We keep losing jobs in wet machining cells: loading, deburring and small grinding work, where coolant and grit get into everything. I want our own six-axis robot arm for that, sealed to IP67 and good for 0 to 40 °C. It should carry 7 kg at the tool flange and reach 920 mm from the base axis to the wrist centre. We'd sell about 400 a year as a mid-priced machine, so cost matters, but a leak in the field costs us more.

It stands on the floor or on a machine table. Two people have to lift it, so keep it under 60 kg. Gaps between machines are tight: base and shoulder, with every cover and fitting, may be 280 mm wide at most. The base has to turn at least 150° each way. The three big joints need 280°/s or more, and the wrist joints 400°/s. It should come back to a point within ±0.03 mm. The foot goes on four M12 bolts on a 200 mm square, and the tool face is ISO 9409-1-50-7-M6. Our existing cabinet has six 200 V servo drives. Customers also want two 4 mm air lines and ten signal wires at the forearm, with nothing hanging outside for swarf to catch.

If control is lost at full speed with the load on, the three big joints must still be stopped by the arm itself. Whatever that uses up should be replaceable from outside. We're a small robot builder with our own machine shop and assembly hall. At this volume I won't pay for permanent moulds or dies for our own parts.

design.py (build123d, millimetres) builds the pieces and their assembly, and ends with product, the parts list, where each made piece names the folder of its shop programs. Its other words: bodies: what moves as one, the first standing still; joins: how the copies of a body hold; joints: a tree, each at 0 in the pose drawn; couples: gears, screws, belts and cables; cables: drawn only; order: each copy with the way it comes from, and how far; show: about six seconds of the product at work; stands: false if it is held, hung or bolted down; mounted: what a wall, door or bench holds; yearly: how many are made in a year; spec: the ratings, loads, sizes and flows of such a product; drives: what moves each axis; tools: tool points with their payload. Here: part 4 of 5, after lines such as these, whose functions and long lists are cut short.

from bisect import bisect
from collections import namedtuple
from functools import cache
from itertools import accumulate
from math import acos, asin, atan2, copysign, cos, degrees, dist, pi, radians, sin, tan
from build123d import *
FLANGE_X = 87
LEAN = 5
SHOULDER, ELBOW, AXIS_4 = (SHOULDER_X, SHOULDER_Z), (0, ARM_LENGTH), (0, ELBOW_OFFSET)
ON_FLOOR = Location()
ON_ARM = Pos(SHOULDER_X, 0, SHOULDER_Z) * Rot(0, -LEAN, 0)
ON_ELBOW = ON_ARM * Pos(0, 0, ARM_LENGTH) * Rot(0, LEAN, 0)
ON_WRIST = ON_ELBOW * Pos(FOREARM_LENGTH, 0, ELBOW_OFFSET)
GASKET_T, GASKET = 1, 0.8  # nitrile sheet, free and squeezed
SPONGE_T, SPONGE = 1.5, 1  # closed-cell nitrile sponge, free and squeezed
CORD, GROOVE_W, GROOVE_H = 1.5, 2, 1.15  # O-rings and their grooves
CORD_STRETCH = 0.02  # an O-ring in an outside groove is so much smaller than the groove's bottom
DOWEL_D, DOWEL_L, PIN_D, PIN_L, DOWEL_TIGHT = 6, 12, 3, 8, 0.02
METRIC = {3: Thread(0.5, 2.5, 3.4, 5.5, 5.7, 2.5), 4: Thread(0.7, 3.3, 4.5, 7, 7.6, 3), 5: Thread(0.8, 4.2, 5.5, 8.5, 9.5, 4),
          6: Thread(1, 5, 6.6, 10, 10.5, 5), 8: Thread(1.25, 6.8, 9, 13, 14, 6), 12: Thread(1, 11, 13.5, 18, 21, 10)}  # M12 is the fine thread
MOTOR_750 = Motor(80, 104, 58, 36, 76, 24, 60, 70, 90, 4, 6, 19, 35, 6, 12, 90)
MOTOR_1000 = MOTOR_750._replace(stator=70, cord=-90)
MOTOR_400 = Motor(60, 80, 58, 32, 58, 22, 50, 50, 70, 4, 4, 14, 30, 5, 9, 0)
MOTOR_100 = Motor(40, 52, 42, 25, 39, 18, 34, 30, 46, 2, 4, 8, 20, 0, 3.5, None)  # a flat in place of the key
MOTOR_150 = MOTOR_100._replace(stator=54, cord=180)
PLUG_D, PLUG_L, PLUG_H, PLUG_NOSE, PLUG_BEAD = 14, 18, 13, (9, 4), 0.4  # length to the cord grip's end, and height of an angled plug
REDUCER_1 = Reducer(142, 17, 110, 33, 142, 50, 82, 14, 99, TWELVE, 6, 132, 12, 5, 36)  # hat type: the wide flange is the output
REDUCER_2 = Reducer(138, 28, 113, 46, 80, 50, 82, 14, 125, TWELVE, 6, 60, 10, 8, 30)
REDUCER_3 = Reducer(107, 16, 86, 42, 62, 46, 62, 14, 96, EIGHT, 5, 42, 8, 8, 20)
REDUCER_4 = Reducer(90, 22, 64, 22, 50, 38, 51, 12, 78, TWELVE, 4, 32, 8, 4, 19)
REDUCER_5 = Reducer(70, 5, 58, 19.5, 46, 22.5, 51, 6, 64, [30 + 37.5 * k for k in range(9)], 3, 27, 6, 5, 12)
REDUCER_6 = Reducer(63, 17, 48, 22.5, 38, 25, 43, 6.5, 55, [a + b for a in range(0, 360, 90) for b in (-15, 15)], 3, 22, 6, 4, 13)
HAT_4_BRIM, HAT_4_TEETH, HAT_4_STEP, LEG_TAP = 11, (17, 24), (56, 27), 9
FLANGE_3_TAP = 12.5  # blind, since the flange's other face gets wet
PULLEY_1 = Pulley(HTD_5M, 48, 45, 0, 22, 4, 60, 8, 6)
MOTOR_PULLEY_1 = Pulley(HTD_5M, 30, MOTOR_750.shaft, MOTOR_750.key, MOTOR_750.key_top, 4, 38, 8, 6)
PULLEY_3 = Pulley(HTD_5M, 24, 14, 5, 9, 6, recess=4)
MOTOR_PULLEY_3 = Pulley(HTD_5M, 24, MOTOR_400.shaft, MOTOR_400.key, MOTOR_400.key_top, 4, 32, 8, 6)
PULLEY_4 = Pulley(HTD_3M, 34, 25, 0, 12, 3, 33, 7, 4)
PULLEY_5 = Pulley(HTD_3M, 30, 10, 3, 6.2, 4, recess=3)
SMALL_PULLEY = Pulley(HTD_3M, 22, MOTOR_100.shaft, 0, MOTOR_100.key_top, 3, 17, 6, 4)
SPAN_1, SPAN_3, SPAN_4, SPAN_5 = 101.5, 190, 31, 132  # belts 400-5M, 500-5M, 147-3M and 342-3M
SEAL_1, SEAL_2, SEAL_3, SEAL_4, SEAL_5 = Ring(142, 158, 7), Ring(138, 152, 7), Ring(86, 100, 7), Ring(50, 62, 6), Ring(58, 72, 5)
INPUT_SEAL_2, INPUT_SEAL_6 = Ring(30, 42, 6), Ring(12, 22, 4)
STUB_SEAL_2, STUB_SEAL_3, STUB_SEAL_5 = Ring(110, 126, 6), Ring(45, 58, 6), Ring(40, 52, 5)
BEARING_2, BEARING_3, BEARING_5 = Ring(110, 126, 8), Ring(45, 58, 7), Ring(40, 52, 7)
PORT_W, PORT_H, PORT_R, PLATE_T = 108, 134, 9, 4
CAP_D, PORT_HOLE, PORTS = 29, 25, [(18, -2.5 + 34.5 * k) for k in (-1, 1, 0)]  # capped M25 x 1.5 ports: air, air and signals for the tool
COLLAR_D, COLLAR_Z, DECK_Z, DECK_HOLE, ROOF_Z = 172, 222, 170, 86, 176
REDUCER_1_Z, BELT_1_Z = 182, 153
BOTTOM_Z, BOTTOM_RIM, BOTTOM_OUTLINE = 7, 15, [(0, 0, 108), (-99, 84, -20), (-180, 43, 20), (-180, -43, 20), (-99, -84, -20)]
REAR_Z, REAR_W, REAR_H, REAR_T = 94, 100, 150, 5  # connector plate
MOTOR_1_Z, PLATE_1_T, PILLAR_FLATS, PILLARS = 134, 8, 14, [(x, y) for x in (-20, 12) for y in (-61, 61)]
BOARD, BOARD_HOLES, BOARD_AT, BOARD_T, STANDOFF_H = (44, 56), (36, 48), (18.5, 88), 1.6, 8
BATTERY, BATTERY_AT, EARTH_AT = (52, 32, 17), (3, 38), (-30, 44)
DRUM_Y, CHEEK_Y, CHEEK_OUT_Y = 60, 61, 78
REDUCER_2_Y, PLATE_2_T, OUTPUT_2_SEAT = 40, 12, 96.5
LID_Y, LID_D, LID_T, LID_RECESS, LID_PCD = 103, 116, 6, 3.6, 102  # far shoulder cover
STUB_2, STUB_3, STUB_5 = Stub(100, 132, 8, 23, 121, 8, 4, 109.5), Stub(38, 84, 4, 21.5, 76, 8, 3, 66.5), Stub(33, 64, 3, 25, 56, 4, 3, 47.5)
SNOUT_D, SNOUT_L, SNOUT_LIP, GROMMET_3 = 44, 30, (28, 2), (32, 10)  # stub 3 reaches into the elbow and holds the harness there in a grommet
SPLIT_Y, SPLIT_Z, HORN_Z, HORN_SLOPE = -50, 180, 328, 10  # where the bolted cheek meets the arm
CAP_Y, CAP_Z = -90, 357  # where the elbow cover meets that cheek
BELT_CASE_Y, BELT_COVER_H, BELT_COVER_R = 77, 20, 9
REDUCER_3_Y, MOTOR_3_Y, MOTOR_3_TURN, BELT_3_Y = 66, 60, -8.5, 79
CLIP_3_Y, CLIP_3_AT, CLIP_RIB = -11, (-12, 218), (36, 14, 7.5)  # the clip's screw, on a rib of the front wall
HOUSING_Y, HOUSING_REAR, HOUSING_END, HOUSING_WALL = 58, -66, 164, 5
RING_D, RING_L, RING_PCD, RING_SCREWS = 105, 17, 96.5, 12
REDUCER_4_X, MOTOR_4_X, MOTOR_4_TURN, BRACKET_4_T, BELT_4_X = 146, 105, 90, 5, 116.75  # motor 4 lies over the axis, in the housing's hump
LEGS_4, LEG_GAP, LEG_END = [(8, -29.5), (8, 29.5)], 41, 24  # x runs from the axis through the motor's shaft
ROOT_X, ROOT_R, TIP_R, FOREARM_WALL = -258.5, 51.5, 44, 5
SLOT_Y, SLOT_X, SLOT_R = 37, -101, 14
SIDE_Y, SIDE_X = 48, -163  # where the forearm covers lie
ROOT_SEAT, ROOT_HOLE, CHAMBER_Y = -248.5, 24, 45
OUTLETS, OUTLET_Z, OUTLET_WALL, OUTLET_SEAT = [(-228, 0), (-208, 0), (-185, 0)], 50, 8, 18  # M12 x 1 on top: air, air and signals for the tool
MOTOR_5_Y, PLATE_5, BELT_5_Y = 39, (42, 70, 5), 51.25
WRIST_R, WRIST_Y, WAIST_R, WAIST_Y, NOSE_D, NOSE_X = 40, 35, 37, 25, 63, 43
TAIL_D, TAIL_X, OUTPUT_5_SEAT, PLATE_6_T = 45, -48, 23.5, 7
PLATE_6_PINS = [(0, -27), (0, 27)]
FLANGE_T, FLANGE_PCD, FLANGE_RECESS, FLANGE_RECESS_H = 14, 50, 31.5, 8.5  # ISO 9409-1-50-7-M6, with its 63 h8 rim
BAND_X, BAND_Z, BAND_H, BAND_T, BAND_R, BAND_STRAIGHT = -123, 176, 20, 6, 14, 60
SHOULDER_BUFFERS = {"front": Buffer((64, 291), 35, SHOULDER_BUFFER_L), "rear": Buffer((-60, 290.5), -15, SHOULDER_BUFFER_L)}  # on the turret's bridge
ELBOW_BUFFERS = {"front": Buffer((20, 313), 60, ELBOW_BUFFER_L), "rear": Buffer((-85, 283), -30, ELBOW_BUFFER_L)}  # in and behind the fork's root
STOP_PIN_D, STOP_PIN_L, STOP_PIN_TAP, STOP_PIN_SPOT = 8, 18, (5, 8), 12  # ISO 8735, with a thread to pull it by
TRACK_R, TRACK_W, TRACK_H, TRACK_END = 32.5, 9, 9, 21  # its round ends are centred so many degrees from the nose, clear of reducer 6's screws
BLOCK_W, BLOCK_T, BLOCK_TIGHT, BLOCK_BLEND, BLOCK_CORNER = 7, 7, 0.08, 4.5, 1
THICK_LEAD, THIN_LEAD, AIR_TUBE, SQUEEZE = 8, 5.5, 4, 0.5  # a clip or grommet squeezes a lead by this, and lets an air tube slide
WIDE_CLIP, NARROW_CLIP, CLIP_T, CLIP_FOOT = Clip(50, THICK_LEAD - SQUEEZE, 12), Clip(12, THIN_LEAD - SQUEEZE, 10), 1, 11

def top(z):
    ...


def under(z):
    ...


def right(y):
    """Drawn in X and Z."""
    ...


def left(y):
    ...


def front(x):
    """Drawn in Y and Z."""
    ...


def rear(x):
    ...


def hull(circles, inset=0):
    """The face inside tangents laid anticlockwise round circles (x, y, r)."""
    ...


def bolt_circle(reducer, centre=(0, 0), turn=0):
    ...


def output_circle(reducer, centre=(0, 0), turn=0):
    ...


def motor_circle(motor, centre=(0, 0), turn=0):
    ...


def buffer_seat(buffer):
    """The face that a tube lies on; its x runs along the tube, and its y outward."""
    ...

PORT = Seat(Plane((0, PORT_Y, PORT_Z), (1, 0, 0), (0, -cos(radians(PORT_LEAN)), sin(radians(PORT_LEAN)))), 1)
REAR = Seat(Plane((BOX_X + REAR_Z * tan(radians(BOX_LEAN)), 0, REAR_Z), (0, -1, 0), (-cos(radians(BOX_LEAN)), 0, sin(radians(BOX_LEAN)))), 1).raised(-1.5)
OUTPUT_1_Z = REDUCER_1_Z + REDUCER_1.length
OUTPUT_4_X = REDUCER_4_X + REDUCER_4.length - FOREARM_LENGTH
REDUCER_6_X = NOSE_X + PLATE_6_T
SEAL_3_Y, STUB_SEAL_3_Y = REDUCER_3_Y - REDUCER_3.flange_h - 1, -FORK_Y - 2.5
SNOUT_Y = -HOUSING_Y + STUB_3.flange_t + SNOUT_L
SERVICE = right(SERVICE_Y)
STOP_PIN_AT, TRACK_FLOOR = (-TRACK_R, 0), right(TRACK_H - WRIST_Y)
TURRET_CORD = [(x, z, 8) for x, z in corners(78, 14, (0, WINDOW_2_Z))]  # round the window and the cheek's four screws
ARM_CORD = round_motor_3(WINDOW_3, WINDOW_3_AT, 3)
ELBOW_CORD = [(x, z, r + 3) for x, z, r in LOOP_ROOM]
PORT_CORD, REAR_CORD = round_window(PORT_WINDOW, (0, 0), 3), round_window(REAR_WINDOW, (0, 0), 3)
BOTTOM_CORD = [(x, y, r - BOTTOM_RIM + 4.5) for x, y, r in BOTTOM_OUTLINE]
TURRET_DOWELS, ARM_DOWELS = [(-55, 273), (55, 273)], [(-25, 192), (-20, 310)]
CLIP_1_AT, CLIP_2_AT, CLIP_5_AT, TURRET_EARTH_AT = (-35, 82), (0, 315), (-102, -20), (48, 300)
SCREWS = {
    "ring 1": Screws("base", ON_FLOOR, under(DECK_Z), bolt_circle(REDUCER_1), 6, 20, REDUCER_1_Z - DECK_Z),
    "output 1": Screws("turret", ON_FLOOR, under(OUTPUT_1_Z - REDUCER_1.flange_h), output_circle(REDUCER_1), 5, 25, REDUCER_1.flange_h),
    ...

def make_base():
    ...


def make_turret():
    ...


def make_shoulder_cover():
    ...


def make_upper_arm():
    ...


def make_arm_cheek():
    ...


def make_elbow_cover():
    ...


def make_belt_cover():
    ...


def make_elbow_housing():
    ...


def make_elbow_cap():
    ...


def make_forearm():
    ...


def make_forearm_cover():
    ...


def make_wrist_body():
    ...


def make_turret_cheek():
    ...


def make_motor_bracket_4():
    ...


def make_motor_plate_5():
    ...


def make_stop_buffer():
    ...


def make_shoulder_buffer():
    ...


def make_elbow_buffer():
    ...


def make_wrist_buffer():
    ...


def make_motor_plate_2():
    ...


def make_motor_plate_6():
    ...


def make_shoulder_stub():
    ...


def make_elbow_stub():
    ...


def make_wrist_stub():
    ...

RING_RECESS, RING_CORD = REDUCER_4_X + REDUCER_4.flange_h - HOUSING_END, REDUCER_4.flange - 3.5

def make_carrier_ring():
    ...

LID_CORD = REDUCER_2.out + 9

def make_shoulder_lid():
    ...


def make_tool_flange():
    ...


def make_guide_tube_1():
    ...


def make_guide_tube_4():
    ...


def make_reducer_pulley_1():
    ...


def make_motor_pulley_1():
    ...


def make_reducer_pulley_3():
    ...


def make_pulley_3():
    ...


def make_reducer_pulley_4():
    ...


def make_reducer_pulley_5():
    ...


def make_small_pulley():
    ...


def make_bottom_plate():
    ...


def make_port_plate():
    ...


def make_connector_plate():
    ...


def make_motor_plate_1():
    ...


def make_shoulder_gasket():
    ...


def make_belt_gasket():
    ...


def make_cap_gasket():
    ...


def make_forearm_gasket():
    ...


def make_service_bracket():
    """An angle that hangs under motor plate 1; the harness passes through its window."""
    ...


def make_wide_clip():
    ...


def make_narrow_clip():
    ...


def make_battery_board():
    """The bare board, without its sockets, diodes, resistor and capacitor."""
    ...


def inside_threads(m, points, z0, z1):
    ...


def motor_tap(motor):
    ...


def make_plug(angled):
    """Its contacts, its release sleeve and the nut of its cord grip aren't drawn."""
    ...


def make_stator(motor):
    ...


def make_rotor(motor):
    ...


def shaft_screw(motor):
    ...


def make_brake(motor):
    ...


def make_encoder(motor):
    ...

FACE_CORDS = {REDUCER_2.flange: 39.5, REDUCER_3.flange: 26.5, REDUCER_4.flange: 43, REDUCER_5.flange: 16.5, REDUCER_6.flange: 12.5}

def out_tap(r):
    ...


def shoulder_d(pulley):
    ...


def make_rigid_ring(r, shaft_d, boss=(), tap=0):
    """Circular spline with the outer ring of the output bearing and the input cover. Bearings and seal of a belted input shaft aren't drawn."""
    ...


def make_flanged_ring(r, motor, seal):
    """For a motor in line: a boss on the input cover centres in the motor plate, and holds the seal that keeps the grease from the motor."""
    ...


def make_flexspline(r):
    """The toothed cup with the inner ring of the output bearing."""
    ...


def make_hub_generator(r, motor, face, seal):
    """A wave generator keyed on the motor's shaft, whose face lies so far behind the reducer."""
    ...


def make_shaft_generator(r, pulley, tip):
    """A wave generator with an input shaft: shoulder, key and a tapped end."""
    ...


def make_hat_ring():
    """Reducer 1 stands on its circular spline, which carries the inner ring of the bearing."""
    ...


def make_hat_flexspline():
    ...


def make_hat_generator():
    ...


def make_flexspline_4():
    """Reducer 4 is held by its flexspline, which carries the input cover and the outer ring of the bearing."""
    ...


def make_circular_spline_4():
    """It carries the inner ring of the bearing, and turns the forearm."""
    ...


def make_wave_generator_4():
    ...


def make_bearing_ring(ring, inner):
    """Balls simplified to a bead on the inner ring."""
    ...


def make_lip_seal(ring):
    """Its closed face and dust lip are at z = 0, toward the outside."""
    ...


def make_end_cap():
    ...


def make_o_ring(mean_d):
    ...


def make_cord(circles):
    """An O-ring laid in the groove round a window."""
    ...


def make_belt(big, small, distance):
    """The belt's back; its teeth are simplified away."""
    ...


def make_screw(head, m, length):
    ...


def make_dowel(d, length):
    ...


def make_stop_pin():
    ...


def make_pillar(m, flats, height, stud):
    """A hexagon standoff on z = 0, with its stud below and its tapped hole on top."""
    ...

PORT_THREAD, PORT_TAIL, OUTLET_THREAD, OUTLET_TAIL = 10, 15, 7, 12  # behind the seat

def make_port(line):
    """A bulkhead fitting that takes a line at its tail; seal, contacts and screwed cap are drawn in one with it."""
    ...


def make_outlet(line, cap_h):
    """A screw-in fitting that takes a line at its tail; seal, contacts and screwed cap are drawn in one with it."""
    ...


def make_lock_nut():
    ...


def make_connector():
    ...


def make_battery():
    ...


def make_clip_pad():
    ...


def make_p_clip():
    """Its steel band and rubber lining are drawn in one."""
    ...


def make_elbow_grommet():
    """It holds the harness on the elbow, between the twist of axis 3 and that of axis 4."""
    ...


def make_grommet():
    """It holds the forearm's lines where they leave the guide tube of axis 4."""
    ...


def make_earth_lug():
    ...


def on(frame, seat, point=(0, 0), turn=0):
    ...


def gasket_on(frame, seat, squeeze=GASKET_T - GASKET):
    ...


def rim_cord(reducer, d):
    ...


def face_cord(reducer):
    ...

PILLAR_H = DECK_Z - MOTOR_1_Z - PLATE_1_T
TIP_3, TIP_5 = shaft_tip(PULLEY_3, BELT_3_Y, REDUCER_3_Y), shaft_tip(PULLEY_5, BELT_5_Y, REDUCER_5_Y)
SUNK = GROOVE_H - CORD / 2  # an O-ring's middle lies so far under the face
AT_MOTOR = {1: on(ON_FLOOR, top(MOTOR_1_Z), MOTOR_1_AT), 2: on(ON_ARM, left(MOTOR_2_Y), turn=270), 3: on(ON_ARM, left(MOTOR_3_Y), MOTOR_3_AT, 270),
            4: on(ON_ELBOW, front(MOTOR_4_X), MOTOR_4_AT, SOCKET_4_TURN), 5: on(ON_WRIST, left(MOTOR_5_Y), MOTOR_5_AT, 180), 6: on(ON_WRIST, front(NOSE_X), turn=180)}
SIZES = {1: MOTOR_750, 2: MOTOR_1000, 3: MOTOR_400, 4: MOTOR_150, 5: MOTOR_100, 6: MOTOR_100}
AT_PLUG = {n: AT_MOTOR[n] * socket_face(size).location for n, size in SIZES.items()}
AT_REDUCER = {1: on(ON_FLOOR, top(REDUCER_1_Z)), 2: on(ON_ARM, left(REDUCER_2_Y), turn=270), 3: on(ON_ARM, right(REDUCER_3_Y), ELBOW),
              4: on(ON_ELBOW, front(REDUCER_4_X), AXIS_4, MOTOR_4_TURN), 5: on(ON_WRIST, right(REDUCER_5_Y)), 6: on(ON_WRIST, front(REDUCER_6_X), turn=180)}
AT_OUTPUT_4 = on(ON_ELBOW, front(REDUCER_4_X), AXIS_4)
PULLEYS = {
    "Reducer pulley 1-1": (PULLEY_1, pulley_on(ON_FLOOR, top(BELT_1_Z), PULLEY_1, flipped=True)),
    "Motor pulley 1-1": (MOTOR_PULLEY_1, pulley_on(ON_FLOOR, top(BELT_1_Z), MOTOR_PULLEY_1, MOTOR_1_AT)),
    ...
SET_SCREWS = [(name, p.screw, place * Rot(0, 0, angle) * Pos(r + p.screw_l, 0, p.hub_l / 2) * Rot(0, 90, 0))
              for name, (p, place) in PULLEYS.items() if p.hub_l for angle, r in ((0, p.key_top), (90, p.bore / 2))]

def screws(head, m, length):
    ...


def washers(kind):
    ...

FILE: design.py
def set_screws(m, length):
    return [place * make_screw("Set screw", m, length) for _, size, place in SET_SCREWS if size == m]


if __name__ == "__main__":
    small = [make(MOTOR_100) for make in (make_stator, make_rotor, make_brake, make_encoder)]
    angled_plug, straight_plug = make_plug(angled=True), make_plug(angled=False)
    forearm_gasket, small_pulley, dowel, pin = make_forearm_gasket(), make_small_pulley(), make_dowel(DOWEL_D, DOWEL_L), make_dowel(PIN_D, PIN_L)
    pillar, standoff = make_pillar(6, PILLAR_FLATS, PILLAR_H, 12), make_pillar(3, 5.5, STANDOFF_H, 5)
    air_port, air_outlet, nut = make_port(AIR_TUBE), make_outlet(AIR_TUBE, 8), make_lock_nut()
    wide_clip, pad, earth_lug = make_wide_clip(), make_clip_pad(), make_earth_lug()
    shoulder_buffer, elbow_buffer, wrist_buffer = make_shoulder_buffer(), make_elbow_buffer(), make_wrist_buffer()
    OVER = Rot(180, 0, 0)
    assembly = Compound(children=[
        ON_FLOOR * make_base(),  # Base-1
        on(ON_FLOOR, top(BOTTOM_Z + SUNK)) * make_cord(BOTTOM_CORD),  # Bottom O-ring-1
        on(ON_FLOOR, top(BOTTOM_Z - PLATE_T)) * make_bottom_plate(),  # Bottom plate-1
        on(ON_FLOOR, PORT.raised(-SUNK)) * make_cord(PORT_CORD),  # Port O-ring-1
        on(ON_FLOOR, PORT) * make_port_plate(),  # Port plate-1
        *[on(ON_FLOOR, PORT.raised(PLATE_T), p) * air_port for p in PORTS[:2]],  # Air port
        on(ON_FLOOR, PORT.raised(PLATE_T), PORTS[2]) * make_port(THIN_LEAD),  # Signal port-1
        *[on(ON_FLOOR, PORT.back, p) * nut for p in PORTS],  # Lock nut
        on(ON_FLOOR, REAR.raised(-SUNK)) * make_cord(REAR_CORD),  # Connector O-ring-1
        on(ON_FLOOR, REAR) * make_connector_plate(),  # Connector plate-1
        on(ON_FLOOR, REAR.raised(REAR_T)) * make_connector(),  # Connector-1
        on(ON_FLOOR, top(BAND_Z), (BAND_X, 0)) * make_stop_buffer(),  # Stop buffer-1
        *[on(ON_FLOOR, under(DECK_Z), p) * pillar for p in PILLARS],  # Pillar
        on(ON_FLOOR, top(MOTOR_1_Z)) * make_motor_plate_1(),  # Motor plate 1-1
        ON_FLOOR * make_service_bracket(),  # Service bracket-1
        *[on(ON_FLOOR, SERVICE, p) * standoff for p in SCREWS["board"].points],  # Standoff
        on(ON_FLOOR, SERVICE.raised(STANDOFF_H), BOARD_AT) * make_battery_board(),  # Battery board-1
        on(ON_FLOOR, SERVICE, BATTERY_AT) * make_battery(),  # Battery pack-1
        on(ON_FLOOR, SERVICE, CLIP_1_AT, 90) * wide_clip,  # Wide clip-1
        on(ON_FLOOR, SERVICE.raised(NARROW_CLIP.height), CLIP_1_AT, 90) * pad,  # Clip pad-1
        on(ON_FLOOR, under(MOTOR_1_Z), EARTH_AT, 180) * earth_lug,  # Earth lug-1
        AT_MOTOR[1] * make_stator(MOTOR_750),  # Stator 750 W-1
        AT_MOTOR[1] * make_rotor(MOTOR_750),  # Rotor 750 W-1
        AT_MOTOR[1] * make_brake(MOTOR_750),  # Brake 750 W-1
        AT_MOTOR[1] * make_encoder(MOTOR_750),  # Encoder 750 W-1
        AT_MOTOR[2] * make_stator(MOTOR_1000),  # Stator 1000 W-1
        AT_MOTOR[2] * make_rotor(MOTOR_1000),  # Rotor 1000 W-1
        AT_MOTOR[2] * make_brake(MOTOR_1000),  # Brake 1000 W-1
        AT_MOTOR[2] * make_encoder(MOTOR_1000),  # Encoder 1000 W-1
        AT_MOTOR[3] * make_stator(MOTOR_400),  # Stator 400 W-1
        AT_MOTOR[3] * make_rotor(MOTOR_400),  # Rotor 400 W-1
        AT_MOTOR[3] * make_brake(MOTOR_400),  # Brake 400 W-1
        AT_MOTOR[3] * make_encoder(MOTOR_400),  # Encoder 400 W-1
        AT_MOTOR[4] * make_stator(MOTOR_150),  # Stator 150 W-1
        AT_MOTOR[4] * make_rotor(MOTOR_150),  # Rotor 150 W-1
        AT_MOTOR[4] * make_brake(MOTOR_150),  # Brake 150 W-1
        AT_MOTOR[4] * make_encoder(MOTOR_150),  # Encoder 150 W-1
        *[AT_MOTOR[n] * small[0] for n in (5, 6)],  # Stator 100 W
        *[AT_MOTOR[n] * small[1] for n in (5, 6)],  # Rotor 100 W
        *[AT_MOTOR[n] * small[2] for n in (5, 6)],  # Brake 100 W
        *[AT_MOTOR[n] * small[3] for n in (5, 6)],  # Encoder 100 W
        *[AT_PLUG[n] * angled_plug for n in (1, 2, 3, 4)],  # Angled plug
        *[AT_PLUG[n] * straight_plug for n in (5, 6)],  # Straight plug
        AT_REDUCER[1] * make_hat_ring(),  # Circular spline 1-1
        AT_REDUCER[1] * make_hat_flexspline(),  # Flexspline 1-1
        AT_REDUCER[1] * make_hat_generator(),  # Wave generator 1-1
        AT_REDUCER[1] * rim_cord(REDUCER_1, REDUCER_1.flange),  # O-ring 1-1
        on(ON_FLOOR, under(COLLAR_Z)) * make_lip_seal(SEAL_1),  # Lip seal 1-1
        PULLEYS["Reducer pulley 1-1"][1] * make_reducer_pulley_1(),  # Reducer pulley 1-1
        PULLEYS["Motor pulley 1-1"][1] * make_motor_pulley_1(),  # Motor pulley 1-1
        on(ON_FLOOR, top(BELT_1_Z), turn=180) * make_belt(PULLEY_1, MOTOR_PULLEY_1, SPAN_1),  # Belt 1-1
        on(ON_FLOOR, under(OUTPUT_1_Z)) * make_guide_tube_1(),  # Guide tube 1-1

        ON_FLOOR * make_turret(),  # Turret-1
        *[on(ON_FLOOR, buffer_seat(buffer)) * shoulder_buffer for buffer in SHOULDER_BUFFERS.values()],  # Shoulder buffer
        on(ON_FLOOR, left(CHEEK_Y), SHOULDER) * make_lip_seal(SEAL_2),  # Lip seal 2-1
        on(ON_FLOOR, left(LID_Y), SHOULDER) * make_shoulder_lid(),  # Shoulder lid-1
        on(ON_FLOOR, left(LID_Y + SUNK), SHOULDER) * make_o_ring(LID_CORD),  # Lid O-ring-1
        on(ON_FLOOR, right(-CHEEK_Y - SUNK)) * make_cord(TURRET_CORD),  # Turret O-ring-1
        *[on(ON_FLOOR, right(-CHEEK_Y + DOWEL_L / 2), p) * dowel for p in TURRET_DOWELS],  # Dowel
        ON_FLOOR * make_turret_cheek(),  # Turret cheek-1
        on(ON_FLOOR, right(-CHEEK_Y), SHOULDER) * make_lip_seal(STUB_SEAL_2),  # Stub seal 2-1
        on(ON_FLOOR, right(-CHEEK_Y - STUB_SEAL_2.width), SHOULDER) * make_bearing_ring(BEARING_2, inner=False),  # Bearing 2 outer ring-1
        on(ON_FLOOR, right(-CHEEK_Y - STUB_SEAL_2.width), SHOULDER) * make_bearing_ring(BEARING_2, inner=True),  # Bearing 2 inner ring-1
        on(ON_FLOOR, right(-CHEEK_OUT_Y), CLIP_2_AT) * wide_clip,  # Wide clip-2
        on(ON_FLOOR, right(-CHEEK_OUT_Y - NARROW_CLIP.height), CLIP_2_AT) * pad,  # Clip pad-2
        on(ON_FLOOR, right(-CHEEK_OUT_Y), TURRET_EARTH_AT, 180) * earth_lug,  # Earth lug-2
        gasket_on(ON_FLOOR, right(-CHEEK_OUT_Y), SPONGE_T - SPONGE) * make_shoulder_gasket(),  # Shoulder gasket-1
        ON_FLOOR * make_shoulder_cover(),  # Shoulder cover-1
        AT_REDUCER[2] * make_flanged_ring(REDUCER_2, MOTOR_1000, INPUT_SEAL_2),  # Circular spline 2-1
        on(ON_ARM, left(REDUCER_2_Y - INPUT_SEAL_2.width)) * make_lip_seal(INPUT_SEAL_2),  # Input seal 2-1
        on(ON_FLOOR, left(REDUCER_2_Y), SHOULDER) * make_flexspline(REDUCER_2),  # Flexspline 2-1
        AT_REDUCER[2] * make_hub_generator(REDUCER_2, MOTOR_1000, PLATE_2_T, INPUT_SEAL_2),  # Wave generator 2-1
        AT_REDUCER[2] * rim_cord(REDUCER_2, REDUCER_2.flange),  # O-ring 2-1
        AT_REDUCER[2] * face_cord(REDUCER_2),  # Face O-ring 2-1
        AT_MOTOR[2] * make_motor_plate_2(),  # Motor plate 2-1

        ON_ARM * make_upper_arm(),  # Upper arm-1
        *[on(ON_ARM, buffer_seat(buffer)) * elbow_buffer for buffer in ELBOW_BUFFERS.values()],  # Elbow buffer
        on(ON_ARM, right(-DRUM_Y + STUB_2.flange_t)) * make_shoulder_stub(),  # Shoulder stub-1
        on(ON_ARM, right(-DRUM_Y + STUB_2.flange_t + SUNK)) * make_o_ring(STUB_2.cord),  # Stub O-ring 2-1
        on(ON_ARM, right(SPLIT_Y + SUNK)) * make_cord(ARM_CORD),  # Arm O-ring-1
        *[on(ON_ARM, right(SPLIT_Y + DOWEL_L / 2), p) * dowel for p in ARM_DOWELS],  # Dowel
        ON_ARM * make_arm_cheek(),  # Arm cheek-1
        on(ON_ARM, right(STUB_SEAL_3_Y), ELBOW) * make_lip_seal(STUB_SEAL_3),  # Stub seal 3-1
        on(ON_ARM, right(STUB_SEAL_3_Y - STUB_SEAL_3.width), ELBOW) * make_bearing_ring(BEARING_3, inner=False),  # Bearing 3 outer ring-1
        on(ON_ARM, right(STUB_SEAL_3_Y - STUB_SEAL_3.width), ELBOW) * make_bearing_ring(BEARING_3, inner=True),  # Bearing 3 inner ring-1
        on(ON_ARM, right(CLIP_3_Y), CLIP_3_AT) * make_p_clip(),  # P-clip-1
        on(ON_ARM, right(CAP_Y + SUNK)) * make_cord(ELBOW_CORD),  # Elbow O-ring-1
        ON_ARM * make_elbow_cover(),  # Elbow cover-1
        gasket_on(ON_ARM, right(BELT_CASE_Y + GASKET)) * make_belt_gasket(),  # Belt gasket-1
        ON_ARM * make_belt_cover(),  # Belt cover-1
        AT_REDUCER[3] * make_rigid_ring(REDUCER_3, shoulder_d(PULLEY_3), tap=FLANGE_3_TAP),  # Circular spline 3-1
        on(ON_ELBOW, right(REDUCER_3_Y)) * make_flexspline(REDUCER_3),  # Flexspline 3-1
        AT_REDUCER[3] * make_shaft_generator(REDUCER_3, PULLEY_3, TIP_3),  # Wave generator 3-1
        AT_REDUCER[3] * rim_cord(REDUCER_3, REDUCER_3.flange),  # O-ring 3-1
        AT_REDUCER[3] * face_cord(REDUCER_3),  # Face O-ring 3-1
        PULLEYS["Reducer pulley 3-1"][1] * make_reducer_pulley_3(),  # Reducer pulley 3-1
        PULLEYS["Pulley 3-1"][1] * make_pulley_3(),  # Pulley 3-1
        on(ON_ARM, left(BELT_3_Y), ELBOW, 270 + MOTOR_3_TURN) * make_belt(PULLEY_3, MOTOR_PULLEY_3, SPAN_3),  # Belt 3-1

        ON_ELBOW * make_elbow_housing(),  # Elbow housing-1
        on(ON_ELBOW, right(SEAL_3_Y)) * make_lip_seal(SEAL_3),  # Lip seal 3-1
        on(ON_ELBOW, right(SNOUT_Y)) * make_elbow_stub(),  # Elbow stub-1
        on(ON_ELBOW, right(SNOUT_Y - SNOUT_LIP[1])) * make_elbow_grommet(),  # Elbow grommet-1
        on(ON_ELBOW, right(-HOUSING_Y + STUB_3.flange_t + SUNK)) * make_o_ring(STUB_3.cord),  # Stub O-ring 3-1
        gasket_on(ON_ELBOW, front(HOUSING_REAR - GASKET)) * make_cap_gasket(),  # Cap gasket-1
        ON_ELBOW * make_elbow_cap(),  # Elbow cap-1
        on(ON_ELBOW, front(HOUSING_END), AXIS_4, MOTOR_4_TURN) * make_carrier_ring(),  # Carrier ring-1
        on(ON_ELBOW, front(HOUSING_END + RING_RECESS - SUNK), AXIS_4) * make_o_ring(RING_CORD),  # Carrier O-ring-1
        on(ON_ELBOW, rear(HOUSING_END + RING_L), AXIS_4) * make_lip_seal(SEAL_4),  # Lip seal 4-1
        AT_REDUCER[4] * make_flexspline_4(),  # Flexspline 4-1
        AT_OUTPUT_4 * make_circular_spline_4(),  # Circular spline 4-1
        AT_REDUCER[4] * make_wave_generator_4(),  # Wave generator 4-1
        AT_REDUCER[4] * rim_cord(REDUCER_4, REDUCER_4.flange),  # Rim O-ring 4-1
        AT_OUTPUT_4 * face_cord(REDUCER_4),  # O-ring 4-1
        on(ON_ELBOW, front(MOTOR_4_X), AXIS_4, MOTOR_4_TURN) * make_motor_bracket_4(),  # Motor bracket 4-1
        PULLEYS["Reducer pulley 4-1"][1] * make_reducer_pulley_4(),  # Reducer pulley 4-1
        *[PULLEYS[f"Small pulley-{k}"][1] * small_pulley for k in (1, 2)],  # Small pulley
        on(ON_ELBOW, front(BELT_4_X), AXIS_4, MOTOR_4_TURN) * make_belt(PULLEY_4, SMALL_PULLEY, SPAN_4),  # Belt 4-1
        on(ON_WRIST, rear(OUTPUT_4_X)) * make_guide_tube_4(),  # Guide tube 4-1

        ON_WRIST * make_forearm(),  # Forearm-1
        on(ON_WRIST, rear(SLOT_X - 0.5)) * make_end_cap(),  # End cap-1
        on(ON_WRIST, front(OUTPUT_4_X)) * make_grommet(),  # Grommet-1
        *[on(ON_WRIST, top(OUTLET_Z), p) * air_outlet for p in OUTLETS[:2]],  # Air outlet
        on(ON_WRIST, top(OUTLET_Z), OUTLETS[2]) * make_outlet(THIN_LEAD, 12),  # Signal outlet-1
        *[gasket_on(ON_WRIST * side, right(SIDE_Y + GASKET)) * forearm_gasket for side in (ON_FLOOR, OVER)],  # Forearm gasket
        *[ON_WRIST * side * make_forearm_cover() for side in (ON_FLOOR, OVER)],  # Forearm cover
        ON_WRIST * make_motor_plate_5(),  # Motor plate 5-1
        AT_REDUCER[5] * make_rigid_ring(REDUCER_5, shoulder_d(PULLEY_5)),  # Circular spline 5-1
        AT_REDUCER[5] * make_flexspline(REDUCER_5),  # Flexspline 5-1
        AT_REDUCER[5] * make_shaft_generator(REDUCER_5, PULLEY_5, TIP_5),  # Wave generator 5-1
        AT_REDUCER[5] * rim_cord(REDUCER_5, REDUCER_5.body),  # O-ring 5-1
        AT_REDUCER[5] * face_cord(REDUCER_5),  # Face O-ring 5-1
        PULLEYS["Reducer pulley 5-1"][1] * make_reducer_pulley_5(),  # Reducer pulley 5-1
        on(ON_WRIST, left(BELT_5_Y), turn=180) * make_belt(PULLEY_5, SMALL_PULLEY, SPAN_5),  # Belt 5-1
        # This pin goes through the wet wall, and is pressed in with a film of sealant, which isn't drawn
        on(ON_WRIST, left(-CHAMBER_Y), STOP_PIN_AT) * make_stop_pin(),  # Stop pin-1
        on(ON_WRIST, left(-CHAMBER_Y - STUB_5.flange_t)) * make_wrist_stub(),  # Wrist stub-1
        on(ON_WRIST, right(-CHAMBER_Y + SUNK)) * make_o_ring(STUB_5.cord),  # Stub O-ring 5-1
        on(ON_WRIST, right(-SIDE_Y), CLIP_5_AT, 90) * make_narrow_clip(),  # Narrow clip-1

        ON_WRIST * make_wrist_body(),  # Wrist body-1
        on(ON_WRIST, right(WRIST_Y)) * make_lip_seal(SEAL_5),  # Lip seal 5-1
        on(ON_WRIST, left(-WRIST_Y)) * make_lip_seal(STUB_SEAL_5),  # Stub seal 5-1
        on(ON_WRIST, left(-WRIST_Y + STUB_SEAL_5.width)) * make_bearing_ring(BEARING_5, inner=False),  # Bearing 5 outer ring-1
        on(ON_WRIST, left(-WRIST_Y + STUB_SEAL_5.width)) * make_bearing_ring(BEARING_5, inner=True),  # Bearing 5 inner ring-1
        *[on(ON_WRIST, front(NOSE_X - PIN_L / 2), p) * pin for p in PLATE_6_PINS],  # Wrist pin
        on(ON_WRIST, TRACK_FLOOR, turn=TRACK_END) * wrist_buffer,  # Wrist buffer-1
        on(ON_WRIST, TRACK_FLOOR.raised(BLOCK_T).back, turn=-TRACK_END) * wrist_buffer,  # Wrist buffer-2
        # Both faces of this plate are sealed by a film of liquid gasket, which isn't drawn
        AT_MOTOR[6] * make_motor_plate_6(),  # Motor plate 6-1
        AT_REDUCER[6] * make_flanged_ring(REDUCER_6, MOTOR_100, INPUT_SEAL_6),  # Circular spline 6-1
        on(ON_WRIST, front(REDUCER_6_X - INPUT_SEAL_6.width)) * make_lip_seal(INPUT_SEAL_6),  # Input seal 6-1
        AT_REDUCER[6] * make_flexspline(REDUCER_6),  # Flexspline 6-1

        AT_REDUCER[6] * make_hub_generator(REDUCER_6, MOTOR_100, PLATE_6_T, INPUT_SEAL_6),  # Wave generator 6-1
        AT_REDUCER[6] * face_cord(REDUCER_6),  # O-ring 6-1
        on(ON_WRIST, front(FLANGE_X - FLANGE_T)) * make_tool_flange(),  # Tool flange-1

        *set_screws(4, 6),  # Set screw M4x6
        *set_screws(3, 4),  # Set screw M3x4
        *washers("Washer M4"),  # Washer M4
        *washers("Washer M6"),  # Washer M6
        *washers("Washer M8"),  # Washer M8
        *washers("Wide washer M4"),  # Wide washer M4
        *washers("Wide washer M5"),  # Wide washer M5
        *washers("Wide washer M6"),  # Wide washer M6
        *washers("Sealing washer M4"),  # Sealing washer M4
        *screws("Button screw", 3, 8),  # Button screw M3x8
        *screws("Button screw", 3, 10),  # Button screw M3x10
        *screws("Button screw", 4, 8),  # Button screw M4x8
        *screws("Button screw", 4, 10),  # Button screw M4x10
        *screws("Button screw", 4, 12),  # Button screw M4x12
        *screws("Button screw", 5, 10),  # Button screw M5x10
        *screws("Button screw", 6, 12),  # Button screw M6x12
        *screws("Button screw", 8, 20),  # Button screw M8x20
        *screws("Thread lock button screw", 4, 10),  # Thread lock button screw M4x10
        *screws("Screw", 3, 6),  # Screw M3x6
        *screws("Screw", 3, 8),  # Screw M3x8
        *screws("Screw", 3, 10),  # Screw M3x10
        *screws("Screw", 3, 20),  # Screw M3x20
        *screws("Screw", 3, 30),  # Screw M3x30
        *screws("Screw", 4, 6),  # Screw M4x6
        *screws("Screw", 4, 8),  # Screw M4x8
        *screws("Screw", 4, 10),  # Screw M4x10
        *screws("Screw", 4, 12),  # Screw M4x12
        *screws("Screw", 4, 16),  # Screw M4x16
        *screws("Screw", 4, 20),  # Screw M4x20
        *screws("Screw", 4, 25),  # Screw M4x25
        *screws("Screw", 5, 16),  # Screw M5x16
        *screws("Screw", 5, 25),  # Screw M5x25
        *screws("Screw", 5, 50),  # Screw M5x50
        *screws("Screw", 6, 12),  # Screw M6x12
        *screws("Screw", 6, 16),  # Screw M6x16
        *screws("Screw", 6, 20),  # Screw M6x20
        *screws("Screw", 6, 50),  # Screw M6x50
        *screws("Screw", 8, 20),  # Screw M8x20
        *screws("Screw", 8, 25),  # Screw M8x25
    ])


# ================================================================ the product
def numbered(kinds):
    """Copy names for a row of pieces, in the order of the assembly."""
    return [f"{kind}-{kinds[:k].count(kind) + 1}" for k, kind in enumerate(kinds)]


SCREW_GROUPS = [group for group, s in SCREWS.items() for _ in s.points]
SCREW_NAMES = numbered([SCREWS[group].kind for group in SCREW_GROUPS])
WASHER_GROUPS = [group for group in SCREW_GROUPS if SCREWS[group].washer]
WASHER_NAMES = numbered([SCREWS[group].washer_kind for group in WASHER_GROUPS])
SET_SCREW_NAMES = numbered([f"Set screw M{m}x{PULLEYS[name][0].screw_l}" for name, m, _ in SET_SCREWS])
MOTORS = {1: (750, 1), 2: (1000, 1), 3: (400, 1), 4: (150, 1), 5: (100, 1), 6: (100, 2)}
PLUGS = dict(enumerate(numbered(["Straight plug" if size.cord is None else "Angled plug" for size in SIZES.values()]), 1))


def group_of(group):
    return [name for name, g in zip(SCREW_NAMES, SCREW_GROUPS) if g == group]


def washers_of(group):
    return [name for name, g in zip(WASHER_NAMES, WASHER_GROUPS) if g == group]


def first(*names):
    return [f"{name}-1" for name in names]


def several(name, count, start=1):
    return [f"{name}-{k}" for k in range(start, start + count)]


def motor(n, *parts):
    return [f"{part} {MOTORS[n][0]} W-{MOTORS[n][1]}" for part in parts or ("Stator", "Rotor", "Brake", "Encoder")]


def motor_case(n):
    return [*motor(n, "Stator", "Brake", "Encoder"), PLUGS[n]]


def reducer(n):
    return first(f"Circular spline {n}", f"Flexspline {n}", f"Wave generator {n}")


def bearing(n):
    return first(f"Bearing {n} outer ring", f"Bearing {n} inner ring")


def with_set_screws(pulley):
    return [pulley, *[name for name, (owner, _, _) in zip(SET_SCREW_NAMES, SET_SCREWS) if owner == pulley]]


def point(place, *xyz):
    return [round(v, 3) for v in (place * Pos(*xyz)).position]


def heading(place, *xyz):
    return [round(v, 6) for v in ((place * Pos(*xyz)).position - place.position).normalized()]


# ---------------------------------------------------------------- pieces
WHITE, BLACK, RUBBER = "#e9ebf1 paint", "#17171a paint", "#2b2b2e rubber"


def made(name, material, finish):
    return {name: {"folder": name.lower().replace(" ", "_"), "material": material, "finish": finish}}


def bought(name, finish, material, grams=None, threads=None):
    return {"bought": name, "finish": finish, "material": material, **({"grams": grams} if grams else {}), **({"threads": threads} if threads else {})}


def motor_pieces(watts, size, grams):
    name = f"AC servo motor {watts} W 200 V, {size.frame} mm frame, tapped flange, 7000 rpm at most, with shaft oil seal, 24 V brake, 23-bit absolute encoder and one screened hybrid socket"
    m = shaft_screw(size)
    return {f"Stator {watts} W": bought(name, "black paint", "steel", grams[0], inside_threads(size.screw, motor_circle(size), 0, -motor_tap(size))),
            f"Rotor {watts} W": bought(name, "steel", "steel", grams[1], inside_threads(m, [(0, 0)], size.shaft_l, size.shaft_l - 2 * m - 1)),
            f"Brake {watts} W": bought(name, "dark grey paint", "steel", grams[2]),
            f"Encoder {watts} W": bought(name, "#a3261f plastic", "PA6-GF30", grams[3])}


def reducer_pieces(n, name, grams, ring_threads=None, cup_threads=None):
    """The rings are plated, because the lip seals run on them and their outer ends get wet."""
    name, finish = f"strain wave reducer {name}, with oil-sealed crossed-roller output bearing, {'black-chromed' if n == 6 else 'nickel-plated'}", "blackened steel" if n == 6 else "nickel"
    return {f"Circular spline {n}": bought(name, finish, "steel", grams[0], ring_threads), f"Flexspline {n}": bought(name, finish, "steel", grams[1], cup_threads),
            f"Wave generator {n}": bought(name, "steel", "steel", grams[2], SHAFT_THREADS.get(n))}


def output_threads(r):
    return inside_threads(r.out_screw, output_circle(r), r.length, r.length - out_tap(r))


SHAFT_THREADS = {n: inside_threads(pulley.screw, [(0, 0)], tip, tip + 2 * pulley.screw) for n, pulley, tip in ((3, PULLEY_3, TIP_3), (5, PULLEY_5, TIP_5))}


def bearing_pieces(n, name, grams):
    return {f"Bearing {n} {side} ring": bought(name, "steel", "bearing steel 100Cr6", grams / 2) for side in ("outer", "inner")}


def seal(ring):
    return bought("rotary lip seal {} x {} x {} NBR with dust lip".format(*ring), RUBBER, "rubber NBR")


def o_ring(mean_d):
    return bought(f"O-ring {round(mean_d - CORD)} x {CORD} NBR", RUBBER, "rubber NBR")


def rim_o_ring(d):
    """It is drawn as it sits, stretched."""
    return o_ring((d - 2 * GROOVE_H) * (1 - CORD_STRETCH) + CORD)


def cord_d(circles):
    return hull(circles).outer_wire().length / pi


def stud_thread(d, pitch, length):
    return [{"male": True, "d": d, "pitch": pitch, "from": [0, 0, 0], "to": [0, 0, -length]}]


def pillar_threads(m, height, stud):
    return stud_thread(m, METRIC[m].pitch, stud) + inside_threads(m, [(0, 0)], height, height - 2 * m)


# The foundry delivers the A356 castings heat-treated to T6 and sealed against pores with resin; neither is a step in this shop
PIECES = {}
for names, material, finish in (
        (("Base", "Turret", "Shoulder cover", "Upper arm", "Arm cheek", "Elbow cover", "Belt cover", "Elbow housing", "Elbow cap", "Forearm", "Forearm cover"), "aluminium A356", WHITE),
        (("Wrist body",), "aluminium A356", BLACK),
        (("Turret cheek", "Shoulder lid", "Carrier ring"), "aluminium 6061-T6", WHITE),
        (("Bottom plate", "Port plate", "Connector plate"), "aluminium 5052-H32", WHITE),
        (("Motor plate 2", "Motor bracket 4", "Motor plate 5", "Guide tube 4"), "aluminium 6061-T6", "aluminium"),
        (("Reducer pulley 1", "Motor pulley 1", "Reducer pulley 3", "Pulley 3", "Reducer pulley 4", "Reducer pulley 5", "Small pulley"), "aluminium 6061-T6", "anodised aluminium"),
        (("Motor plate 1", "Service bracket"), "aluminium 5052-H32", "aluminium"),
        (("Motor plate 6",), "aluminium 6061-T6", "black anodised aluminium"),
        (("Shoulder stub", "Elbow stub", "Wrist stub"), "alloy steel 42CrMo4", "nickel"),
        (("Tool flange",), "alloy steel 42CrMo4", "blackened steel"),  # black-passivated zinc
        (("Wide clip", "Narrow clip", "Stop buffer"), "stainless steel 304", "stainless steel"),  # the buffers are of annealed stock, and must stay soft
        (("Shoulder buffer", "Elbow buffer"), "stainless steel 304", WHITE),
        (("Wrist buffer",), "TPU", "black plastic"),  # polyether grade, 70 Shore D
        (("Guide tube 1",), "acetal (POM)", "white plastic"),
        (("Belt gasket", "Cap gasket", "Forearm gasket"), "rubber NBR", "#9a9da4 rubber"),
        (("Shoulder gasket",), "foam", "#9a9da4 rubber"),
        (("Battery board",), "FR4", "green")):
    for name in names:
        PIECES |= made(name, material, finish)
PIECES |= {
    **motor_pieces(750, MOTOR_750, (1550, 620, 620, 110)), **motor_pieces(1000, MOTOR_1000, (1870, 740, 620, 110)), **motor_pieces(400, MOTOR_400, (850, 300, 370, 80)),
    **motor_pieces(150, MOTOR_150, (390, 105, 170, 40)), **motor_pieces(100, MOTOR_100, (300, 80, 170, 40)),
    "Angled plug": bought("angled hybrid servo plug, keyed, screened, push-pull latch, cord grip 5 to 8.5 mm", "black plastic", "PA6", 12),
    "Straight plug": bought("straight hybrid servo plug, keyed, screened, push-pull latch, cord grip 5 to 6 mm", "black plastic", "PA6", 8),
    **reducer_pieces(1, "size 32 hat, 50:1, sealed hollow shaft", (1950, 1650, 900), inside_threads(6, bolt_circle(REDUCER_1), 0, 11)),
    **reducer_pieces(2, "size 32, 80:1, sealed input cover", (2300, 600, 520), None, output_threads(REDUCER_2)),
    **reducer_pieces(3, "size 25, 80:1, sealed input shaft", (1150, 370, 330), inside_threads(5, bolt_circle(REDUCER_3), 0, FLANGE_3_TAP), output_threads(REDUCER_3)),
    **reducer_pieces(4, "size 20 hat, 50:1, sealed hollow shaft", (340, 830, 210), output_threads(REDUCER_4), inside_threads(5, LEGS_4, 0, LEG_TAP)),
    **reducer_pieces(5, "size 20 short, 50:1, sealed input shaft", (220, 130, 110), None, output_threads(REDUCER_5)),
    **reducer_pieces(6, "size 17 short, 50:1, sealed input cover and output", (260, 80, 80), None, output_threads(REDUCER_6)),
    **bearing_pieces(2, "thin-section ball bearing 110 x 126 x 8, clearance C4", 130), **bearing_pieces(3, "ball bearing 6809 C3, 45 x 58 x 7", 40),
    **bearing_pieces(5, "ball bearing 6808 C3, 40 x 52 x 7", 34),
    **{f"Lip seal {n}": seal(ring) for n, ring in enumerate((SEAL_1, SEAL_2, SEAL_3, SEAL_4, SEAL_5), 1)},
    "Stub seal 2": seal(STUB_SEAL_2), "Stub seal 3": seal(STUB_SEAL_3), "Stub seal 5": seal(STUB_SEAL_5), "Input seal 2": seal(INPUT_SEAL_2), "Input seal 6": seal(INPUT_SEAL_6),
    "O-ring 1": rim_o_ring(REDUCER_1.flange), "O-ring 2": rim_o_ring(REDUCER_2.flange), "O-ring 3": rim_o_ring(REDUCER_3.flange),
    "Rim O-ring 4": rim_o_ring(REDUCER_4.flange), "O-ring 5": rim_o_ring(REDUCER_5.body), "Lid O-ring": o_ring(LID_CORD), "Elbow O-ring": o_ring(cord_d(ELBOW_CORD)),
    **{name: o_ring(d) for name, d in zip(("Face O-ring 2", "Face O-ring 3", "O-ring 4", "Face O-ring 5", "O-ring 6"), FACE_CORDS.values())},
    "Carrier O-ring": o_ring(RING_CORD), "Turret O-ring": o_ring(cord_d(TURRET_CORD)), "Arm O-ring": o_ring(cord_d(ARM_CORD)),
    "Bottom O-ring": o_ring(cord_d(BOTTOM_CORD)), "Port O-ring": o_ring(cord_d(PORT_CORD)), "Connector O-ring": o_ring(cord_d(REAR_CORD)),
    "Stub O-ring 2": o_ring(STUB_2.cord), "Stub O-ring 3": o_ring(STUB_3.cord), "Stub O-ring 5": o_ring(STUB_5.cord),
    "End cap": bought("sealing end cap 42 x 6, NBR on steel", "#b9bcc3 rubber", "rubber NBR"),
    **{f"Belt {n}": bought(f"timing belt HTD {size}", RUBBER, "rubber CR") for n, size in ((1, "400-5M-9"), (3, "500-5M-9"), (4, "147-3M-6"), (5, "342-3M-6"))},
    "Air port": bought("bulkhead air port M25 x 1.5 for 4 mm tube, with seal and screwed cap, IP68", "black plastic", "PA6", 12, stud_thread(PORT_HOLE, 1.5, PORT_THREAD)),
    "Signal port": bought("panel socket M25 x 1.5, 10 poles 30 V 1.5 A, with seal and screwed cap, IP68", "black plastic", "PA6", 14, stud_thread(PORT_HOLE, 1.5, PORT_THREAD)),
    "Air outlet": bought("screw-in air outlet M12 x 1 for 4 mm tube, with seal and screwed cap, IP67", "nickel", "brass C360", 14, stud_thread(12, 1, OUTLET_THREAD)),
    "Signal outlet": bought("panel socket M12 x 1, 10 poles 30 V 1.5 A, with seal and screwed cap, IP67", "nickel", "brass C360", 18, stud_thread(12, 1, OUTLET_THREAD)),
    "Lock nut": bought("lock nut M25 x 1.5", "black plastic", "PA6", 3, [{"male": False, "d": PORT_HOLE, "pitch": 1.5, "from": [0, 0, 0], "to": [0, 0, 5]}]),
    "Connector": bought("heavy-duty modular connector size 16B, three power modules of 12 contacts 10 A 250 V + PE and a screened module of 27 signal contacts, bulkhead housing with seal", "grey paint", "aluminium A380", 260),
    "Battery pack": bought("battery pack 3.6 V, two ER14505 primary cells with diodes and fuse, in a holder with lead", "#31508f plastic", "ABS", 48),
    "Clip pad": bought("self-adhesive rubber strip 12 x 2.5 NBR", RUBBER, "rubber NBR"),
    "Grommet": bought("split cable grommet 24 x 7.5 NBR for five lines", RUBBER, "rubber NBR"),
    "Elbow grommet": bought("split cable grommet 32 x 10 NBR for six lines", RUBBER, "rubber NBR"),
    "P-clip": bought("rubber-lined P-clip DIN 3016, 16 x 12, for M5", "zinc steel", "steel", 9),
    "Earth lug": bought("ring terminal M4, 1.5 mm2", "tin", "copper"),
    "Pillar": bought("hexagon spacer M6 x 28, 14 across flats, male-female", "aluminium", "aluminium 6061-T6", 13, pillar_threads(6, PILLAR_H, 12)),
    "Standoff": bought("hexagon spacer M3 x 8, male-female", "brass", "brass C360", 2, pillar_threads(3, STANDOFF_H, 5)),
    "Dowel": {"bought": f"ISO2338 {DOWEL_D}x{DOWEL_L}"}, "Wrist pin": {"bought": f"ISO2338 {PIN_D}x{PIN_L}"},
    "Stop pin": bought(f"dowel pin with pulling thread ISO 8735, {STOP_PIN_D} x {STOP_PIN_L}, hardened stainless steel C1", "stainless steel", "stainless steel 420"),
    **{f"Washer M{m}": {"bought": f"ISO7089 M{m}", "finish": "zinc steel"} for m in (4, 6, 8)},
    **{f"Wide washer M{m}": bought(f"large washer ISO 7093 M{m}", "zinc steel", "steel") for m in (4, 5, 6)},
    "Sealing washer M4": bought("bonded sealing washer M4, NBR on stainless steel", "stainless steel", "stainless steel 304"),
    "Set screw M4x6": {"bought": "ISO4026 M4x6"}, "Set screw M3x4": {"bought": "ISO4026 M3x4"},
    # Socket screws are class 12.9 and button screws 10.9, zinc-flake coated; their locking patch isn't drawn
    **{s.kind: {"bought": f"{'ISO4762' if s.head == 'Screw' else 'ISO7380'} M{s.m}x{s.length}", "finish": "zinc steel"} for s in SCREWS.values()},
}

# ---------------------------------------------------------------- what moves as one
BODIES = {
    "base": first("Base"),
    "turret": [*first("Turret", "Flexspline 1", "O-ring 1", "Guide tube 1", "Lip seal 2", "Shoulder lid", "Lid O-ring", "Turret O-ring", "Turret cheek", "Stub seal 2", "Bearing 2 outer ring",
                      "Shoulder gasket", "Shoulder cover", "Flexspline 2", "Face O-ring 2"), "Wide clip-2", "Clip pad-2", "Earth lug-2", *several("Dowel", 2), *several("Shoulder buffer", 2)],
    "upper arm": [*first("Upper arm", "Circular spline 2", "Input seal 2", "O-ring 2", "Motor plate 2", "Shoulder stub", "Stub O-ring 2", "Bearing 2 inner ring", "Arm O-ring", "Arm cheek", "Stub seal 3", "Bearing 3 outer ring",
                         "P-clip", "Elbow O-ring", "Elbow cover", "Belt gasket", "Belt cover", "Circular spline 3", "O-ring 3", "Belt 3"), *several("Dowel", 2, 3), *several("Elbow buffer", 2), *motor_case(2), *motor_case(3)],
    "elbow": [*first("Elbow housing", "Flexspline 3", "Face O-ring 3", "Lip seal 3", "Elbow stub", "Elbow grommet", "Stub O-ring 3", "Bearing 3 inner ring", "Cap gasket", "Elbow cap", "Carrier ring", "Carrier O-ring", "Lip seal 4",
                     "Flexspline 4", "Rim O-ring 4", "Motor bracket 4", "Belt 4"), *motor_case(4)],
    "forearm": [*first("Forearm", "Circular spline 4", "O-ring 4", "Guide tube 4", "End cap", "Grommet", "Motor plate 5", "Circular spline 5", "O-ring 5", "Belt 5", "Stop pin", "Wrist stub", "Stub O-ring 5", "Bearing 5 inner ring"),
                "Narrow clip-1", "Signal outlet-1", *several("Air outlet", 2), *several("Forearm gasket", 2), *several("Forearm cover", 2), *motor_case(5)],
    "wrist": [*first("Wrist body", "Flexspline 5", "Face O-ring 5", "Lip seal 5", "Stub seal 5", "Bearing 5 outer ring", "Motor plate 6", "Circular spline 6", "Input seal 6"), *several("Wrist pin", 2), *several("Wrist buffer", 2), *motor_case(6)],
    "flange": first("Tool flange", "Flexspline 6", "O-ring 6"),
    "input 2": [*first("Wave generator 2"), *motor(2, "Rotor")],
    "input 6": [*first("Wave generator 6"), *motor(6, "Rotor")],
}
# axis: the reducer's pulley, the motor's pulley
BELTED = {1: ("Reducer pulley 1-1", "Motor pulley 1-1"), 3: ("Reducer pulley 3-1", "Pulley 3-1"), 4: ("Reducer pulley 4-1", "Small pulley-1"), 5: ("Reducer pulley 5-1", "Small pulley-2")}
for n, (driven, driving) in BELTED.items():
    BODIES[f"input {n}"] = [f"Wave generator {n}-1", *with_set_screws(driven)]
    BODIES[f"rotor {n}"] = [*motor(n, "Rotor"), *with_set_screws(driving)]
for group, s in SCREWS.items():
    BODIES[s.body] += group_of(group) + washers_of(group)

# ---------------------------------------------------------------- axes
# Axis 2 counts from the upright arm and axis 3 from the stretched one, both forward. Mean and peak are what the reducer bears, in N m;
# on axis 4 the controller holds the peak lower. At top speed the size 32 units take 3170 and 4270 rpm, of the 4800 that their grease allows.
# The controller's two-channel limits end all ranges. Should they fail, the buffers of axes 1, 2, 3 and 5 stop the loaded arm from full speed.
Drive = namedtuple("Drive", "on moves at axis limits pose carrier ratio mean peak speed efficiency", defaults=[0.75])
AXES = {
    1: Drive("base", "turret", point(ON_FLOOR, 0, 0, REDUCER_1_Z), [0, 0, 1], (-170, 170), 0, "base", -50, 140, 281, 380),
    2: Drive("turret", "upper arm", point(ON_ARM, 0, 0, 0), [0, 1, 0], (-100, 135), -LEAN, "upper arm", 80, 217, 395, 320),
    3: Drive("upper arm", "elbow", point(ON_ELBOW, 0, 0, 0), [0, 1, 0], (-120, 156), 90 + LEAN, "upper arm", -80, 113, 178, 390),
    4: Drive("elbow", "forearm", point(ON_WRIST, ROOT_X, 0, 0), [1, 0, 0], (-200, 200), 0, "elbow", 51, 44, 44, 490, 0.55),  # the hollow shaft's seals drag
    5: Drive("forearm", "wrist", point(ON_WRIST, 0, 0, 0), [0, 1, 0], (-135, 135), 0, "forearm", -50, 24, 39, 565),
    6: Drive("wrist", "flange", point(ON_WRIST, FLANGE_X, 0, 0), [1, 0, 0], (-360, 360), 0, "wrist", -50, 11, 23, 815),
}
MOTOR_TORQUE, OVERLOAD = {1000: 3.18, 750: 2.39, 400: 1.27, 150: 0.477, 100: 0.318}, 3


def drive(n):
    """An axis gives what its motor sends through belt and reducer, or what the reducer bears."""
    a, (driven, driving) = AXES[n], [PULLEYS[name][0].teeth for name in BELTED.get(n, ())] or (1, 1)
    torque = MOTOR_TORQUE[MOTORS[n][0]] * driven / driving * abs(a.ratio) * a.efficiency
    return {"joint": f"axis {n}", "by": motor(n, "Stator", "Rotor"), "rated": round(min(torque, a.mean), 1), "peak": round(min(OVERLOAD * torque, a.peak), 1), "speed": a.speed, "brake": True}


JOINTS = [{"name": f"axis {n}", "type": "hinge", "on": a.on, "moves": a.moves, "at": a.at, "axis": a.axis, "range": [v - a.pose for v in a.limits]} for n, a in AXES.items()]
JOINTS += [{"name": f"input {n}", "type": "hinge", "on": a.carrier, "moves": f"input {n}", "at": point(AT_REDUCER[n], 0, 0, 0), "axis": a.axis} for n, a in AXES.items()]
JOINTS += [{"name": f"rotor {n}", "type": "hinge", "on": AXES[n].carrier, "moves": f"rotor {n}", "at": point(AT_MOTOR[n], 0, 0, 0), "axis": AXES[n].axis} for n in BELTED]
COUPLES = [{"follows": f"input {n}", "drive": f"axis {n}", "ratio": a.ratio, "between": first(f"Wave generator {n}", f"{'Flexspline' if a.ratio < 0 else 'Circular spline'} {n}"), "unit": True} for n, a in AXES.items()]
COUPLES += [{"follows": f"rotor {n}", "drive": f"input {n}", "between": [driving, driven], "belt": f"Belt {n}-1"} for n, (driven, driving) in BELTED.items()]
PRESSED = [("Lip seal 1", "Base"), ("Lip seal 2", "Turret"), ("Lip seal 3", "Elbow housing"), ("Lip seal 4", "Carrier ring"), ("Lip seal 5", "Wrist body"), ("End cap", "Forearm"), ("Grommet", "Forearm"),
           ("Stub seal 2", "Turret cheek"), ("Stub seal 3", "Arm cheek"), ("Stub seal 5", "Wrist body"),
           ("Input seal 2", "Circular spline 2"), ("Input seal 6", "Circular spline 6"), ("Elbow grommet", "Elbow stub"),
           ("Bearing 2 outer ring", "Turret cheek"), ("Bearing 3 outer ring", "Arm cheek"), ("Bearing 5 outer ring", "Wrist body")]
JOINS = [[*first(*pair), "press"] for pair in PRESSED] + [[f"Dowel-{k}", "Turret-1" if k < 3 else "Upper arm-1", "press"] for k in range(1, 5)]
JOINS += [[f"Wrist pin-{k}", "Wrist body-1", "press"] for k in (1, 2)] + [[f"Clip pad-{k}", f"Wide clip-{k}", "glue"] for k in (1, 2)]
JOINS += [["Stop pin-1", "Forearm-1", "press"]] + [[copy, "Wrist body-1", "press"] for copy in several("Wrist buffer", 2)]
JOINS += [[PLUGS[n], *motor(n, "Encoder" if size.frame > 40 else "Brake"), "snap"] for n, size in SIZES.items()]

# ---------------------------------------------------------------- order of assembly
UP, DOWN, LEFT, RIGHT, AHEAD, BEHIND = [0, 0, 1], [0, 0, -1], [0, 1, 0], [0, -1, 0], [1, 0, 0], [-1, 0, 0]
OUT_PORT, OUT_REAR = list(PORT.way), list(REAR.way)


def put(copies, way=None, travel=40):
    return {"put": copies if isinstance(copies, list) else [copies], **({"from": way, "travel": travel} if way else {})}


def laid(copy, how):
    """An "opened" O-ring is stretched into its groove; a "wound" belt is endless, and is slipped over its pulleys while slack."""
    return {"put": [copy], "in_place": how}


def aside(name, *steps):
    return {"group": name, "steps": list(steps)}


def screw_in(group):
    s = SCREWS[group]
    return put(group_of(group), heading(s.frame, *s.seat.way), s.length + 2)


def screw_on_washers(group):
    return [{**screw_in(group), "put": washers_of(group)}, screw_in(group)]


def fit_pulley(pulley, way):
    places = [place for owner, _, place in SET_SCREWS if owner == pulley]
    return [put(pulley, way), *[put(name, heading(place, 0, 0, 1), 20) for name, place in zip(with_set_screws(pulley)[1:], places)]]


def fit_buffers(name, n):
    groups = [f"{end} buffer {n}" for end in ("front", "rear")]
    return [step for copy, group in zip(several(name, 2), groups) for step in ({**screw_in(group), "put": [copy], "travel": 40}, screw_in(group))]


def plug_in(n, *way_in):
    """A plug comes that way, and is then pushed square into its socket."""
    return {"put": [PLUGS[n]], "path": [[round((PLUG_NOSE[1] + 2) * v, 3) for v in heading(AT_PLUG[n], 0, 0, 1)], *way_in]}


def close(gasket, cover, group, way, travel=60):
    return [put(gasket, way, travel), put(cover, way, travel), screw_in(group)]


ORDER = [
    put("Base-1"), put("Lip seal 1-1", UP), put("Stop buffer-1", UP, 60), screw_in("buffer"),
    aside("reducer 1", put(reducer(1)), laid("O-ring 1-1", "opened"), *fit_pulley("Reducer pulley 1-1", DOWN), put("Guide tube 1-1", UP, 110)),
    aside("turret", put("Turret-1"), put("Lip seal 2-1", RIGHT, 140), put(several("Dowel", 2), RIGHT, 60), put("@reducer 1", DOWN, 60), screw_in("output 1"),
          *fit_buffers("Shoulder buffer", 2)),
    # The base is turned over for drive 1, so that the belt lies on its pulley's flange; the motor goes in at the slack end of its slots.
    put("@turret", UP, 110), screw_in("ring 1"), put(several("Pillar", 4), DOWN, 190), put("Belt 1-1", DOWN, 180),
    aside("motor 1", put("Motor plate 1-1"), put(motor(1), DOWN, 50), screw_in("motor 1"), *fit_pulley("Motor pulley 1-1", UP),
          put("Service bracket-1", DOWN), screw_in("service"), put(several("Standoff", 4), RIGHT), put("Earth lug-1", DOWN), screw_in("earth")),
    put("@motor 1", DOWN, 180), *screw_on_washers("plate 1"),

    aside("reducer 2", put(reducer(2)), put("Input seal 2-1", RIGHT), laid("O-ring 2-1", "opened"), put("Face O-ring 2-1", LEFT)),
    aside("drive 2", put("Motor plate 2-1"), put(motor(2), RIGHT, 50), screw_in("motor 2"), put("@reducer 2", LEFT), screw_in("cam 2")),
    aside("reducer 3", put(reducer(3)), laid("O-ring 3-1", "opened"), put("Face O-ring 3-1", RIGHT), put("Reducer pulley 3-1", LEFT), *screw_on_washers("pulley 3")),
    aside("upper arm", put("Upper arm-1"), put("@drive 2", LEFT, 175), screw_in("ring 2"), put("Stub O-ring 2-1", RIGHT), put("Shoulder stub-1", RIGHT, 50), screw_in("stub 2"),
          put(several("Dowel", 2, 3), RIGHT), put("Arm O-ring-1", RIGHT), put("@reducer 3", RIGHT, 190), screw_in("ring 3"),
          aside("motor 3", put(motor(3)), *fit_pulley("Pulley 3-1", LEFT)), put("@motor 3", RIGHT, 160), laid("Belt 3-1", "wound"), *screw_on_washers("motor 3"),
          *fit_buffers("Elbow buffer", 3)),
    put("@upper arm", RIGHT, 210), *screw_on_washers("output 2"),
    aside("turret cheek", put("Turret cheek-1"), put(bearing(2), LEFT), put("Stub seal 2-1", LEFT), put("Turret O-ring-1", LEFT)),
    put("@turret cheek", RIGHT, 60), screw_in("turret cheek"),
